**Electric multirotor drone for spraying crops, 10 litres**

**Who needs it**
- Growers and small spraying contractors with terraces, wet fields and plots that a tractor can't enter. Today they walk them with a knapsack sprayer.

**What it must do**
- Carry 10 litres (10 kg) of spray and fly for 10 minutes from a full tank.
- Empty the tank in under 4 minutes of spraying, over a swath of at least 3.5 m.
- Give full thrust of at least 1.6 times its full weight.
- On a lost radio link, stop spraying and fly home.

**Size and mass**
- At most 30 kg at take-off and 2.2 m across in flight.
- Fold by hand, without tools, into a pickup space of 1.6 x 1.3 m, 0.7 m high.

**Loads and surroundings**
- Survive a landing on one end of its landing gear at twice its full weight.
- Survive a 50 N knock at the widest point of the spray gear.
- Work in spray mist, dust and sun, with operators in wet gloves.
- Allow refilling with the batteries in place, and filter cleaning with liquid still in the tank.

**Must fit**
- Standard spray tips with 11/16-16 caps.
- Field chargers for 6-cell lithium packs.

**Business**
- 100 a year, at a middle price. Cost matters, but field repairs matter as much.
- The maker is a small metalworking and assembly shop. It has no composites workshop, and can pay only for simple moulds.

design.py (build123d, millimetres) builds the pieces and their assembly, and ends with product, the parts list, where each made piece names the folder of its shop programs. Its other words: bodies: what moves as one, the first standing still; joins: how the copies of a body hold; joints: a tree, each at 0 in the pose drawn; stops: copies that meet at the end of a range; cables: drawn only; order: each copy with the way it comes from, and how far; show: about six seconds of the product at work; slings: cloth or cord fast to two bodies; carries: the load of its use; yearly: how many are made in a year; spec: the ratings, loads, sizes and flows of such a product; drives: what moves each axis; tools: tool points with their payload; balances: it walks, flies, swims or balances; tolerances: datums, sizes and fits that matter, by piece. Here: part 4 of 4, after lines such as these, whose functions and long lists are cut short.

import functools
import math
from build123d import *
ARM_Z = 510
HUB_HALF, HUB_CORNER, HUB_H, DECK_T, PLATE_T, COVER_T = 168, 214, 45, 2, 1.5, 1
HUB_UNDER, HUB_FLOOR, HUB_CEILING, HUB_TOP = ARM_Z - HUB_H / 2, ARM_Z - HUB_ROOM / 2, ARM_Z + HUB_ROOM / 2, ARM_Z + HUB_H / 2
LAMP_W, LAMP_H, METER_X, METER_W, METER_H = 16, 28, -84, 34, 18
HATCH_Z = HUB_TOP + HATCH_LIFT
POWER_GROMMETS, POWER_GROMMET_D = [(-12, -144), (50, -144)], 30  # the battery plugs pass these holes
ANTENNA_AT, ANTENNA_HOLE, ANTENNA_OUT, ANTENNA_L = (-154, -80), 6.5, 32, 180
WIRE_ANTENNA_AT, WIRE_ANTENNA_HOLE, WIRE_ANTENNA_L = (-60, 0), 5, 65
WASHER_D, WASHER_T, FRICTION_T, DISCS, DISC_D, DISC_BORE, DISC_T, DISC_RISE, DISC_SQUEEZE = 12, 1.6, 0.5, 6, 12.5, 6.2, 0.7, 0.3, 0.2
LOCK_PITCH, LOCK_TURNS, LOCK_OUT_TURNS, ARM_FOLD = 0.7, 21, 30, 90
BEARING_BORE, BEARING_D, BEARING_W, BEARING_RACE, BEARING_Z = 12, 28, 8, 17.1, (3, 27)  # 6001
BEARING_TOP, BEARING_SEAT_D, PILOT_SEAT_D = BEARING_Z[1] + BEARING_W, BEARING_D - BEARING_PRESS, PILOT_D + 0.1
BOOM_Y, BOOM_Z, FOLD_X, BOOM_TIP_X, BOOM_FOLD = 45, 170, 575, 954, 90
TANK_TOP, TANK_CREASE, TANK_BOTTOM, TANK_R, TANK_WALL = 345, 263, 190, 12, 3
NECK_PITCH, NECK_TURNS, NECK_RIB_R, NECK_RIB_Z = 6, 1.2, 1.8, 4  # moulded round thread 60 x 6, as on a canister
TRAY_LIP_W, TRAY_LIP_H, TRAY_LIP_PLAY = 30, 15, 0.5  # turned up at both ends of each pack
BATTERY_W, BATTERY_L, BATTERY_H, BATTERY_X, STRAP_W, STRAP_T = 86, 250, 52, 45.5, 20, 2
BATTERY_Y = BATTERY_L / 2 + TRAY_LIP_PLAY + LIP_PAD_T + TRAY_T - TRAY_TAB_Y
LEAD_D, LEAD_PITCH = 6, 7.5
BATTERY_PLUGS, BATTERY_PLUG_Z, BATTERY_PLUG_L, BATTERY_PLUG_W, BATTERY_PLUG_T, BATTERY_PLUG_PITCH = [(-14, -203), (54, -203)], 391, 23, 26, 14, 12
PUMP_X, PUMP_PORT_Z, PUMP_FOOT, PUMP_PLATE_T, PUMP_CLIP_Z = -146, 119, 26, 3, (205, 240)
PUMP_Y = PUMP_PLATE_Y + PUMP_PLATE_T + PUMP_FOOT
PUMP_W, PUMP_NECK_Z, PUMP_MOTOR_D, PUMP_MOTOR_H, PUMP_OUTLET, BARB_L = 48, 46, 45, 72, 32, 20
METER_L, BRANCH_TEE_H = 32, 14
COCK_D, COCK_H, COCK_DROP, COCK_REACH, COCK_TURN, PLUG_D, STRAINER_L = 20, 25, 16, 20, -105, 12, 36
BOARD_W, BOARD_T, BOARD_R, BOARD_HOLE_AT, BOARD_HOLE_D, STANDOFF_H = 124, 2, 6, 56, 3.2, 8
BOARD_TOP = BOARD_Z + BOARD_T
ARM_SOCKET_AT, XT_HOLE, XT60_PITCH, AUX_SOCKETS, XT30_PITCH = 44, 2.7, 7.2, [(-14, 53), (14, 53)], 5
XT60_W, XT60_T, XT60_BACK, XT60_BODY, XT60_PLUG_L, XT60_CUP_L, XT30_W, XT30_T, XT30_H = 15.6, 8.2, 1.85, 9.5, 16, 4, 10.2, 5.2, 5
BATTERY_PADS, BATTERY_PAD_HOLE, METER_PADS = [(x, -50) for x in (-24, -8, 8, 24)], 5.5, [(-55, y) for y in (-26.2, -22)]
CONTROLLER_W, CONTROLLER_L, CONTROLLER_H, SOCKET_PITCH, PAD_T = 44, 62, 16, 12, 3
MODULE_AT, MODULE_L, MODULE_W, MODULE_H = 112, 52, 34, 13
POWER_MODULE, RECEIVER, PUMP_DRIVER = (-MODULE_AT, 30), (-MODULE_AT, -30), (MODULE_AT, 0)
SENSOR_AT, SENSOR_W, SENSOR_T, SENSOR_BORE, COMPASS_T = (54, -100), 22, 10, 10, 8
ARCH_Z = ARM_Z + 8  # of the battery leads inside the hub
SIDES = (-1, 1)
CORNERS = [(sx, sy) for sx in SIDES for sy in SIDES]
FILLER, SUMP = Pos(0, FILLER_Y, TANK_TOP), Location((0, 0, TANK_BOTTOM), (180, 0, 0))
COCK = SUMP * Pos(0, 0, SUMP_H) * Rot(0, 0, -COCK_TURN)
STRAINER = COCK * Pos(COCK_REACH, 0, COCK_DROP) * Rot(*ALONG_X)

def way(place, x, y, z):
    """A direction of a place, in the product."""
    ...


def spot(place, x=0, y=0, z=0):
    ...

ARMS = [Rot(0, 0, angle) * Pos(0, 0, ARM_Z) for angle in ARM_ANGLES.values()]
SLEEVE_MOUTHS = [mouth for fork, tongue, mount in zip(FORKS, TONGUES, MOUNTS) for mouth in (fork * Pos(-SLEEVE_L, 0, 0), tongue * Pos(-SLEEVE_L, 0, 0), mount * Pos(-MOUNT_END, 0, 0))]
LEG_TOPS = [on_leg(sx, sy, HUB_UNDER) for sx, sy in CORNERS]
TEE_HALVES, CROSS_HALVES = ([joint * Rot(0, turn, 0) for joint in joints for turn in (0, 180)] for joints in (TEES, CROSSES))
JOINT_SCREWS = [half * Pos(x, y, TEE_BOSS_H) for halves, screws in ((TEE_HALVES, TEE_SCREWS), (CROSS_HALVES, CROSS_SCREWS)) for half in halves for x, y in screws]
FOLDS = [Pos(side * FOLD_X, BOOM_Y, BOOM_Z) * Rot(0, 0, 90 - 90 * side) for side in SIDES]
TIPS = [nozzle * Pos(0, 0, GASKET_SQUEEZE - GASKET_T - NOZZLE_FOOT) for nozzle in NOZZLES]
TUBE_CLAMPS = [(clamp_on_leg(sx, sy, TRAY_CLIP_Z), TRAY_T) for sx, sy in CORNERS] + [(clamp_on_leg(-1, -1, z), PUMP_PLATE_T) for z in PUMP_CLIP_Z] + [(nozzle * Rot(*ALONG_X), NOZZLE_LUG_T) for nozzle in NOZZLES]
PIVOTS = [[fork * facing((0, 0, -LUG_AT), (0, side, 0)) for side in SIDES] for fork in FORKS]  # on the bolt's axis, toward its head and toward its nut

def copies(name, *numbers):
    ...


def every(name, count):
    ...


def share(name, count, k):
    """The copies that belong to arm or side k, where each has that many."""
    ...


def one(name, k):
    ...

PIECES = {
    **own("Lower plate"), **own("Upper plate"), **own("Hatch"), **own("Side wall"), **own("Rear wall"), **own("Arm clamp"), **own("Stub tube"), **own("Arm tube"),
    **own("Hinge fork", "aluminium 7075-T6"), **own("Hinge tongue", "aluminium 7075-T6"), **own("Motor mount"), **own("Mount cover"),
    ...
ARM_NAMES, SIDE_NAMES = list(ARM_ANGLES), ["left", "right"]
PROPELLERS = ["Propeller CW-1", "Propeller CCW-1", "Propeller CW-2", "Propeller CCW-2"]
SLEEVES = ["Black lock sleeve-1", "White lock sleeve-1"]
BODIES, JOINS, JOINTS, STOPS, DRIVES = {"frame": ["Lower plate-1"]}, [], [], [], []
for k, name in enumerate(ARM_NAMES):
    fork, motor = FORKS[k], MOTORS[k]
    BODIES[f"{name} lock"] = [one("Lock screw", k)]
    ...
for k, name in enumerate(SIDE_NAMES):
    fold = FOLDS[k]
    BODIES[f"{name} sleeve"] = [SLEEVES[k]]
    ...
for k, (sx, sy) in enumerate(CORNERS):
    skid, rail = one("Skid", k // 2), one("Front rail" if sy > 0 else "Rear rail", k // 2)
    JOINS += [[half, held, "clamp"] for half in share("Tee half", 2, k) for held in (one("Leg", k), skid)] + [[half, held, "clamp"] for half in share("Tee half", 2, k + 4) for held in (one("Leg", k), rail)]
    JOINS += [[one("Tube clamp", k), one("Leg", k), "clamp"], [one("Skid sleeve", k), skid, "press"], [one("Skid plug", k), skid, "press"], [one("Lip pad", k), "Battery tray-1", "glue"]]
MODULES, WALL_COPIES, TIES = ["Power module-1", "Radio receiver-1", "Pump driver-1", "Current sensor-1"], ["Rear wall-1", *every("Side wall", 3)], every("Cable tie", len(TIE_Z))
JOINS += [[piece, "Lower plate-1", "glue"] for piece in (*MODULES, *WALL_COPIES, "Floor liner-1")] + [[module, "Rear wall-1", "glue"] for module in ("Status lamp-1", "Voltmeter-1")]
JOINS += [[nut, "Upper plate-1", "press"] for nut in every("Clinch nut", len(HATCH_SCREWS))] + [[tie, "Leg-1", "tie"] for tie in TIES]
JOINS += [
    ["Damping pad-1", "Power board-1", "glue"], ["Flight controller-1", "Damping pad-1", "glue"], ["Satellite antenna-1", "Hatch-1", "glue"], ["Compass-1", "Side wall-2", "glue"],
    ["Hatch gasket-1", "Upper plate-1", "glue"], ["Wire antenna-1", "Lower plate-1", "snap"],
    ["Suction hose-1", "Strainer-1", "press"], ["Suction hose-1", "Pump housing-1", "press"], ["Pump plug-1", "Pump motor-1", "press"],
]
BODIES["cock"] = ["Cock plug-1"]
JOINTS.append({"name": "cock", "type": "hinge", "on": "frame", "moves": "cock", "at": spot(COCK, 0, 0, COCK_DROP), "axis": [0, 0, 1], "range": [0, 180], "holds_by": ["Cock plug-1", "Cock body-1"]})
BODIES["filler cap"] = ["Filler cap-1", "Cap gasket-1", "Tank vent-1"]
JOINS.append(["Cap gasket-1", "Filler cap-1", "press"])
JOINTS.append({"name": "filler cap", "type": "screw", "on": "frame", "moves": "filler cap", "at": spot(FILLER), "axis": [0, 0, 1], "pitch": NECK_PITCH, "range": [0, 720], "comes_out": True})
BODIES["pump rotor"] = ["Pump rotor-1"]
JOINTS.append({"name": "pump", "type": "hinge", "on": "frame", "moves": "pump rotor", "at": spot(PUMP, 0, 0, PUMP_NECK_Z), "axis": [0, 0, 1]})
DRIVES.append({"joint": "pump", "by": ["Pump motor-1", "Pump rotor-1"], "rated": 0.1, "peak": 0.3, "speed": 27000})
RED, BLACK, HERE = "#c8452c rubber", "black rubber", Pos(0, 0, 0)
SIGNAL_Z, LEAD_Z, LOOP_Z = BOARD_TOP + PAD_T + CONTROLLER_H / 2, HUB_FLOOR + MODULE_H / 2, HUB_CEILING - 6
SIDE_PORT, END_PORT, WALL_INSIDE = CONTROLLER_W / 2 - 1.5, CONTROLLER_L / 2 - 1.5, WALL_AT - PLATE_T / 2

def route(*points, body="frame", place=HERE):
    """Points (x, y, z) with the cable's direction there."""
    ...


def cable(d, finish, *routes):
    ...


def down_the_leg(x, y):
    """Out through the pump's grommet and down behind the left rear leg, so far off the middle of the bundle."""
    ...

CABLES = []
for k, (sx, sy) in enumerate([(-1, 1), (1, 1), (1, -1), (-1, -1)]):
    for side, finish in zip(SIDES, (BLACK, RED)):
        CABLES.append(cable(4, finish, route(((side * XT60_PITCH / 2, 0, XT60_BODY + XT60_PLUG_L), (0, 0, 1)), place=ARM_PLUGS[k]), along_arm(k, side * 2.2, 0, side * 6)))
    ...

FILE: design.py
for k, ((px, py), (gx, gy)) in enumerate(zip(BATTERY_PLUGS, POWER_GROMMETS)):
    for side, (pad_x, pad_y) in zip(SIDES, BATTERY_PADS[2 * k:]):
        pole, inside, foot = px + side * BATTERY_PLUG_PITCH / 2, gx + side * LEAD_PITCH / 2, BATTERY_PLUG_Z - BATTERY_PLUG_L
        CABLES.append(cable(LEAD_D, RED, route(((SIDES[k] * BATTERY_X + 6 * side, BATTERY_Y - BATTERY_L / 2, foot + 6), (0, -1, -0.3)), ((pole - 3, py + 23, foot - 24), (0, -1, 0)), ((pole, py, foot), (0, 0, 1)))))
        if (k, side) == (1, 1):  # the plus lead passes the current sensor
            arch = [((SENSOR_AT[0], y, ARCH_Z), (0, 1, 0)) for y in (gy + 24, SENSOR_AT[1] + SENSOR_T / 2)]
        else:
            arch = [((inside - 10 * k, gy + 24, ARCH_Z), (-0.5 * k, 1, 0))]
        CABLES.append(cable(LEAD_D, RED, route(
            ((pole, py, BATTERY_PLUG_Z + BATTERY_PLUG_L), (0, 0, 1)), *[((inside, gy, z), (0, 0, 1)) for z in (HUB_UNDER - 3, HUB_FLOOR + 6)],
            *arch, ((pad_x, pad_y, BOARD_TOP), (0, 1, -1.2)),
        )))

for side, finish in zip(SIDES, (BLACK, RED)):
    (left, front), (right, _), top, pole = *AUX_SOCKETS, BOARD_TOP + 3 * XT30_H - 1, side * XT30_PITCH / 2
    CABLES += [
        cable(2, finish, route(((left + pole, front, top), (-1, 1, 1.5)), ((pole / 2 - 68, 66 - pole / 2, LEAD_Z + 3), (-1, -0.7, -0.2)), ((POWER_MODULE[0] + MODULE_W / 2, POWER_MODULE[1] + 16 - pole, LEAD_Z), (-1, 0, 0)))),
        cable(2, finish, route(((right + pole, front, top), (1, 1, 1.5)), ((68 + pole / 2, 66 + pole / 2, LEAD_Z + 3), (1, -0.7, -0.2)), ((MODULE_AT + pole, MODULE_L / 2, LEAD_Z), (0, -1, 0)))),
        cable(2.4, finish, route(((MODULE_AT + pole, -MODULE_L / 2, LEAD_Z), (0, -1, 0)), ((68, pole / 2 - 68, LEAD_Z), (-1, -0.5, 0)), ((10, pole / 2 - 96, LEAD_Z), (-1, -0.4, 0)), ((-48, pole / 2 - 122, ARM_Z - 4), (-1, -1, 0))),
              down_the_leg(pole / 2, -1.2),
              route(((PUMP_X + pole, PUMP_Y, PUMP_PORT_Z + PUMP_NECK_Z + PUMP_MOTOR_H + 3 * XT30_H - 1), (0, 0, -1)))),
        cable(1.5, finish, route(((*METER_PADS[side > 0], BOARD_TOP), (0, 0, 1)), ((-68 - pole / 2, -44, ARM_Z - 3), (-0.2, -1, 0)), ((-62 - pole / 2, -104, ARM_Z + 4), (0, -1, 0)), ((METER_X - pole, 9 - WALL_INSIDE, ARM_Z), (0, -1, 0)))),
    ]

CABLES += [
    # flow meter, status lamp and current sensor, from the rear sockets
    cable(2.5, BLACK, route(((-SOCKET_PITCH, -END_PORT, SIGNAL_Z), (0, -1, 0)), ((-34, -68, ARM_Z + 15), (-1, -1, 0)), ((-60, -122, ARM_Z + 4), (-0.3, -1, -0.5))), down_the_leg(0, 1.4),
          route(((PUMP_X - 8, PUMP_Y + 16, 262), (0, 1, -0.6)), ((PUMP_X, PUMP_Y + PUMP_OUTLET + METER_L / 2, PUMP_PORT_Z + 12), (0, 0, -1)))),
    cable(2.5, BLACK, route(((0, -END_PORT, SIGNAL_Z), (0, -1, 0)), ((2, -80, ARM_Z + 14), (0, -1, 0)), ((0, 9 - WALL_INSIDE, ARM_Z), (0, -1, 0)))),
    cable(2, BLACK, route(((SOCKET_PITCH, -END_PORT, SIGNAL_Z), (0, -1, 0)), ((38, -58, SIGNAL_Z), (1, -1, 0)), ((SENSOR_AT[0], SENSOR_AT[1] + SENSOR_T / 2, ARM_Z - 6), (0, -1, 0)))),
    # power module, compass and satellite antenna, from the front sockets; the antenna's loop lets the hatch be laid aside
    cable(2.5, BLACK, route(((-SOCKET_PITCH, END_PORT, SIGNAL_Z), (0, 1, 0)), ((-28, 44, SIGNAL_Z + 5), (-1, 0, 0)), ((-66, 26, SIGNAL_Z + 4), (-1, -0.4, -0.3)), ((POWER_MODULE[0] + MODULE_W / 2, POWER_MODULE[1] - 14, LEAD_Z), (-1, 0, 0)))),
    cable(2, BLACK, route(((0, END_PORT, SIGNAL_Z), (0, 1, 0)), ((0, WALL_INSIDE - COMPASS_T, ARM_Z), (0, 1, 0)))),
    cable(2, BLACK, route(((SOCKET_PITCH, END_PORT, SIGNAL_Z), (0, 1, 0)), ((26, 44, SIGNAL_Z + 10), (1, 0.2, 0.6)), ((58, 0, LOOP_Z), (0, -1, 0)), ((0, -46, LOOP_Z), (-1, 0, 0)),
                          ((-32, -18, LOOP_Z), (0, 1, 0)), ((-10, 0, LOOP_Z), (1, 0, 0)), ((0, 0, HATCH_Z + COVER_T), (0, 0, 1)))),
    # receiver and pump driver, from the side sockets; the two antennas
    *[cable(2.5, BLACK, route(((side * SIDE_PORT, 0, SIGNAL_Z), (side, 0, 0)), ((side * (BOARD_W / 2 + 4), 0, SIGNAL_Z), (side, 0, 0)), ((side * (MODULE_AT - MODULE_W / 2), y, LEAD_Z), (side, 0, 0)))) for side, y in zip(SIDES, (-12, 0))],
    cable(2, BLACK, route(((RECEIVER[0] - 10, RECEIVER[1], HUB_FLOOR + MODULE_H), (0, 0, 1)), ((ANTENNA_AT[0] + 12, -58, ARM_Z + 8), (-0.6, -1, 0)), ((*ANTENNA_AT, HUB_UNDER + 9), (0, 0, -1)))),
    cable(1.2, BLACK, route(((RECEIVER[0] + MODULE_W / 2, RECEIVER[1], LEAD_Z), (1, 0, 0)), ((WIRE_ANTENNA_AT[0] - 6, WIRE_ANTENNA_AT[1] - 3, LEAD_Z), (1, 0.6, 0)), ((*WIRE_ANTENNA_AT, HUB_FLOOR + 1), (0, 0, -1)))),
]

ABOVE, BELOW = [0, 0, 1], [0, 0, -1]


def put(names, source=ABOVE, travel=60):
    return {"put": [names] if isinstance(names, str) else names, "from": source, "travel": travel}


def group(name, *steps):
    return {"group": name, "steps": list(steps)}


def sleeve_steps(k, n):
    """The pinch screw and the two rivets of arm k's sleeve n."""
    mouth, rivets = SLEEVE_MOUTHS[3 * k + n], share("Arm rivet", 2, 2 * k + n - 1) if n else share("Stub rivet", 2, k)
    return [put(share("Pinch screw", 3, k)[n], way(mouth, 0, -1, 0), 30), *[put(rivet, way(mouth, 0, side, 0), 20) for rivet, side in zip(rivets, SIDES)]]


def arm_steps(k):
    name, inward = ARM_NAMES[k], way(ARMS[k], -1, 0, 0)
    ends = [way(end, 0, 0, 1) for end in PIVOTS[k]]
    bearings = [list(rings) for rings in zip(share("Bearing outer ring", 2, k), share("Bearing inner ring", 2, k))]
    return [
        group(f"{name} bell", put(one("Motor bell", k)), put(one("Motor shaft", k), ABOVE, 70), put(one("Magnet ring", k), BELOW)),
        group(
            f"{name} motor", put(one("Motor base", k)), put(bearings[1], BELOW), put(one("Bearing spacer", k), BELOW), put(bearings[0], BELOW), put(one("Bore circlip", k), BELOW, 20),
            put([one("Stator core", k), one("Stator winding", k)]), put(one("Wave washer", k)), put(f"@{name} bell"), put(one("Shaft circlip", k), BELOW, 20),
        ),
        group(f"{name} cover", put(one("Mount cover", k)), put(one("Speed controller", k))),
        group(f"{name} stub", put(one("Hinge fork", k)), put(one("Stub tube", k), inward), *sleeve_steps(k, 0), put(one("Stub bush", k), inward, 20)),
        group(f"{name} tongue", put(one("Hinge tongue", k)), *[put(washer, end, 20) for washer, end in zip(share("Friction washer", 2, k), ends)]),
        group(f"{name} pivot", put(one("Pivot bolt", k)), *[put(piece, ends[1]) for piece in (one("Pivot washer", k), *reversed(share("Disc spring", DISCS, k)))]),
        group(
            f"{name} arm", put(one("Motor mount", k)), put(one("Lead bush", k), BELOW), put(f"@{name} motor"), put(share("Motor screw", 4, k), BELOW), put(f"@{name} cover", BELOW), put(share("Cover screw", 4, k), BELOW, 20),
            put(one("Arm tube", k), inward), *sleeve_steps(k, 2), put(f"@{name} tongue", inward), *sleeve_steps(k, 1),
            put(f"@{name} stub", inward, 30), put(one("Lock screw", k), ends[0], 40),
            put(f"@{name} pivot", ends[0]), put(one("Pivot nut washer", k), ends[1], 20), put(one("Pivot nut", k), ends[1], 30),
        ),
    ]


def joint_screw_steps(numbers):
    return [put(one("Joint screw", n), way(JOINT_SCREWS[n], 0, 0, 1), 20) for n in numbers]


def side_frame_steps(k):
    """One side of the landing gear is built lying flat: its tubes are laid on the pegs of the inner halves of its four tees."""
    outward, upward = way(LEG_TOPS[2 * k], 1, 0, 0), way(LEG_TOPS[2 * k], 0, 0, 1)
    halves = [*range(4 * k, 4 * k + 4), *range(4 * k + 8, 4 * k + 12)]
    inner, outer = ([one("Tee half", n) for n in halves if side * Vector(way(TEE_HALVES[n], 0, 0, 1)).dot(Vector(outward)) > 0] for side in SIDES)
    clamps = [[] if k else copies("Tube clamp", 5, 6), share("Tube clamp", 2, k)]
    return [
        put(inner, outward), put([*share("Leg", 2, k), one("Skid", k), one("Rear rail", k), one("Front rail", k)], outward), put(outer, outward, 30), *joint_screw_steps(halves),
        *[put(pair, upward, 320) for pair in clamps if pair],
    ]


def clamp_screw_step(n):
    return put(one("Clamp screw", n), way(TUBE_CLAMPS[n][0], 0, -1, 0), 25)


def boom_steps(k):
    outward = way(FOLDS[k], 1, 0, 0)
    rivets = [put(rivet, way(FOLDS[k], 0, side, 0), 20) for rivet, side in zip(share("Boom rivet", 4, k), 2 * SIDES)]
    return [
        put(one("Tube clamp", k + 6), outward, 300), put(one("Boom fork", k), outward, 80), *rivets[:2], put(one("Sleeve ring", k), outward, 40), put(one("Boom tongue", k), outward, 40),
        put(one("Knuckle pin", k), [0, 1, 0], 30), put(SLEEVES[k], outward, 80), put(one("Boom tip", k), outward), *rivets[2:], put(one("Tube clamp", k + 8), outward, 40), put(one("Boom plug", k), outward, 30),
    ]


ORDER = [
    *[step for k in range(4) for step in arm_steps(k)],
    group("board", put("Power board-1"), put(every("Arm socket", 4) + every("Auxiliary socket", 2)), put("Damping pad-1"), put("Flight controller-1")),
    group("rear wall", put("Rear wall-1"), put(["Status lamp-1", "Voltmeter-1"], [0, 1, 0], 20)),
    group("front wall", put("Side wall-2"), put("Compass-1", [0, -1, 0], 20)),
    group("upper plate", put("Upper plate-1"), put(every("Clinch nut", 8), BELOW, 10), put("Hatch gasket-1")),
    group("hatch", put("Hatch-1"), put("Satellite antenna-1")),
    group("cock", put(["Cock body-1", "Cock plug-1"]), put("Strainer-1", way(STRAINER, 0, 0, 1), 20)),
    group("cap", put("Filler cap-1"), put("Cap gasket-1", BELOW, 20), put("Tank vent-1")),
    group("tray", put("Battery tray-1"), put(every("Battery pad", 2) + every("Lip pad", 4)), {"put": every("Battery strap", 2), "in_place": "threaded"}),
    group(
        "tank", put("Tank-1"), put(every("Tank insert", 4)), put("@tray"), put(every("Tank screw", 4)), put("@cock", BELOW), {**put("@cap", travel=3 * NECK_PITCH), "lead": NECK_PITCH, "at": spot(FILLER)},
    ),
    group("pump", put(["Pump motor-1", "Pump housing-1", "Pump rotor-1"]), put("Flow meter-1", [0, 1, 0]), put("Branch tee-1", [0, 1, 0])),
    group("boom", put("Boom middle-1"), *boom_steps(0), *boom_steps(1)),
    *[group(f"{name} side frame", *side_frame_steps(k)) for k, name in enumerate(SIDE_NAMES)],
    put("Lower plate-1"), put("Floor liner-1"), put("Wire antenna-1", BELOW, 10), put(every("Leg socket", 4), BELOW), put(every("Socket screw", 12)), put(every("Power grommet", 2) + ["Pump grommet-1"]),
    put(every("Standoff", 4)), put(every("Standoff screw", 4), BELOW, 20), put("@board"), put(every("Board screw", 4)), put(MODULES),
    put(every("Arm clamp", 8)), put(every("Arm dowel", 4)), *[put(f"@{name} arm", ABOVE, 80) for name in ARM_NAMES], put(copies("Arm clamp", *range(9, 17))),
    *[put(one("Arm plug", k), way(arm, 1, 0, 0), 8) for k, arm in enumerate(ARMS)], put(every("Auxiliary plug", 2)),
    put("Whip antenna-1", BELOW, 30), put("Antenna nut-1"), {"put": every("Lead tie", 2), "in_place": "tied"}, put(copies("Side wall", 1, 3)), put("@front wall"), put("@rear wall"), put("@upper plate"),
    put(every("Clamp bolt", 16), ABOVE, 70), put(every("Clamp nut", 16), BELOW, 15), put("@hatch"), put(every("Hatch screw", 8), ABOVE, 20),
    *[put(f"@{name} side frame", way(LEG_TOPS[2 * k], 0, 0, -1)) for k, name in enumerate(SIDE_NAMES)],
    *[step for k, (_, sy) in enumerate(CORNERS) for step in (put(one("Leg bolt", k), [0, sy, 0], 40), put(one("Leg nut", k), [0, -sy, 0], 15))],
    put("@tank", BELOW, 400), *[clamp_screw_step(n) for n in range(4)],
    put(copies("Cross half", 1, 3), ABOVE, 15), {"put": ["@boom"], "path": [[0, 0, -60], [2 * BOOM_TIP_X, 0, 0]]}, put(copies("Cross half", 2, 4), BELOW, 30), *joint_screw_steps(range(16, 24)),
    put("Pump plate-1", [0, 1, 0], 4), clamp_screw_step(4), clamp_screw_step(5), put("@pump", BELOW, 150), put(every("Pump screw", 4), [0, -1, 0], 25), put("Pump plug-1", ABOVE, 15),
    *[put(one(piece, k), [0, sy, 0], travel) for k, (_, sy) in enumerate(CORNERS) for piece, travel in (("Skid sleeve", 170), ("Skid plug", 30))],
    put(every("Inner nozzle body", 2) + every("Outer nozzle body", 2), BELOW), *[clamp_screw_step(n) for n in range(6, 10)], *[put(every(f"Nozzle {piece}", 4), BELOW, 30) for piece in ("gasket", "tip", "cap")],
    {"put": ["Suction hose-1", "Left hose-1", "Right hose-1", *every("Boom hose", 2)], "in_place": "threaded"}, {"put": every("Hose clip", 2), "along": "Suction hose-1"},
    {"put": every("Battery", 2), "path": [[0, 0, TRAY_LIP_H], [0, -300, 0]]}, {"put": TIES, "in_place": "tied"}, put(every("Battery socket", 2), [0, -1, 0]), put(every("Battery plug", 2), ABOVE, 20),
    put(PROPELLERS), put(every("Propeller plate", 4)), put(every("Propeller screw", 16)),
]


def flying(turns):
    return {"pump": 2 * 360 * turns, **{f"{name} rotor": 360 * turns * (1 if k % 2 else -1) for k, name in enumerate(ARM_NAMES)}}


ACROSS = {joint: value for entry in JOINTS for joint, value in entry.get("after", {}).items()}  # locks open, propellers across their arms
FOLDED = {**{f"{name} fold": ARM_FOLD for name in ARM_NAMES}, **{f"{name} boom fold": BOOM_FOLD for name in SIDE_NAMES}}

product = {
    "name": "Four-rotor crop sprayer, 10 litres",
    "yearly": 100,
    "pieces": PIECES,
    "bodies": BODIES,
    "joins": JOINS,
    "joints": JOINTS,
    "stops": STOPS,
    "slings": [[one("Boom hose", k), "frame", f"{name} boom"] for k, name in enumerate(SIDE_NAMES)],  # hoses, plugged in on both sides of a fold
    "drives": DRIVES,
    "tools": [{"on": "Tank-1", "at": [0, 14, 280], "payload_kg": 10}],
    "balances": True,
    "carries": [{"on": ["Tank-1"], "newtons": 100}],
    "tolerances": {"Motor base": {"general": "ISO 2768-mK", "features": [{"at": [BEARING_SEAT_D / 2, 0, BEARING_Z[1]], "size": "H6", "ra": 0.8}]}},
    "cables": CABLES,
    "order": ORDER,
    "show": [
        {"move": flying(5), "seconds": 2.5, "steady": True},
        {"move": {**ACROSS, **{joint: angle + ACROSS[joint] for joint, angle in flying(5).items() if joint in ACROSS}}, "seconds": 0.6},
        {"move": FOLDED, "seconds": 1.2},
        {"move": dict.fromkeys(FOLDED, 0), "seconds": 1.2},
        {"move": {joint: 0 for joint in ACROSS if "rotor" not in joint}, "seconds": 0.5},
        {"move": flying(9), "seconds": 1.5, "steady": True},
    ],
    "spec": {
        "grams": 14100,
        "volts": 44.4, "watts": 2900, "run_hours": 0.17,
        "loads": [{"on": "Motor mount-1", "newtons": 120, "way": [0, 0, 1]}, {"in": "Tank-1", "bar": 0.05}],  # a rotor's full thrust; the tank is vented
        "flows": [
            *[{"of": "water", "bar": 4, "in": [0, 0, TANK_BOTTOM + 40], "out": spot(tip, 0, 0, -6), "open": {"cock": 0}, "shut": {"cock": 90}, "bore": 3} for tip in TIPS],
            {"of": "water", "bar": 0.02, "in": [0, 0, TANK_BOTTOM + 40], "out": spot(COCK, -COCK_REACH, 0, COCK_DROP), "open": {"cock": 180}, "shut": {"cock": 0}, "bore": 4},
        ],
    },
}
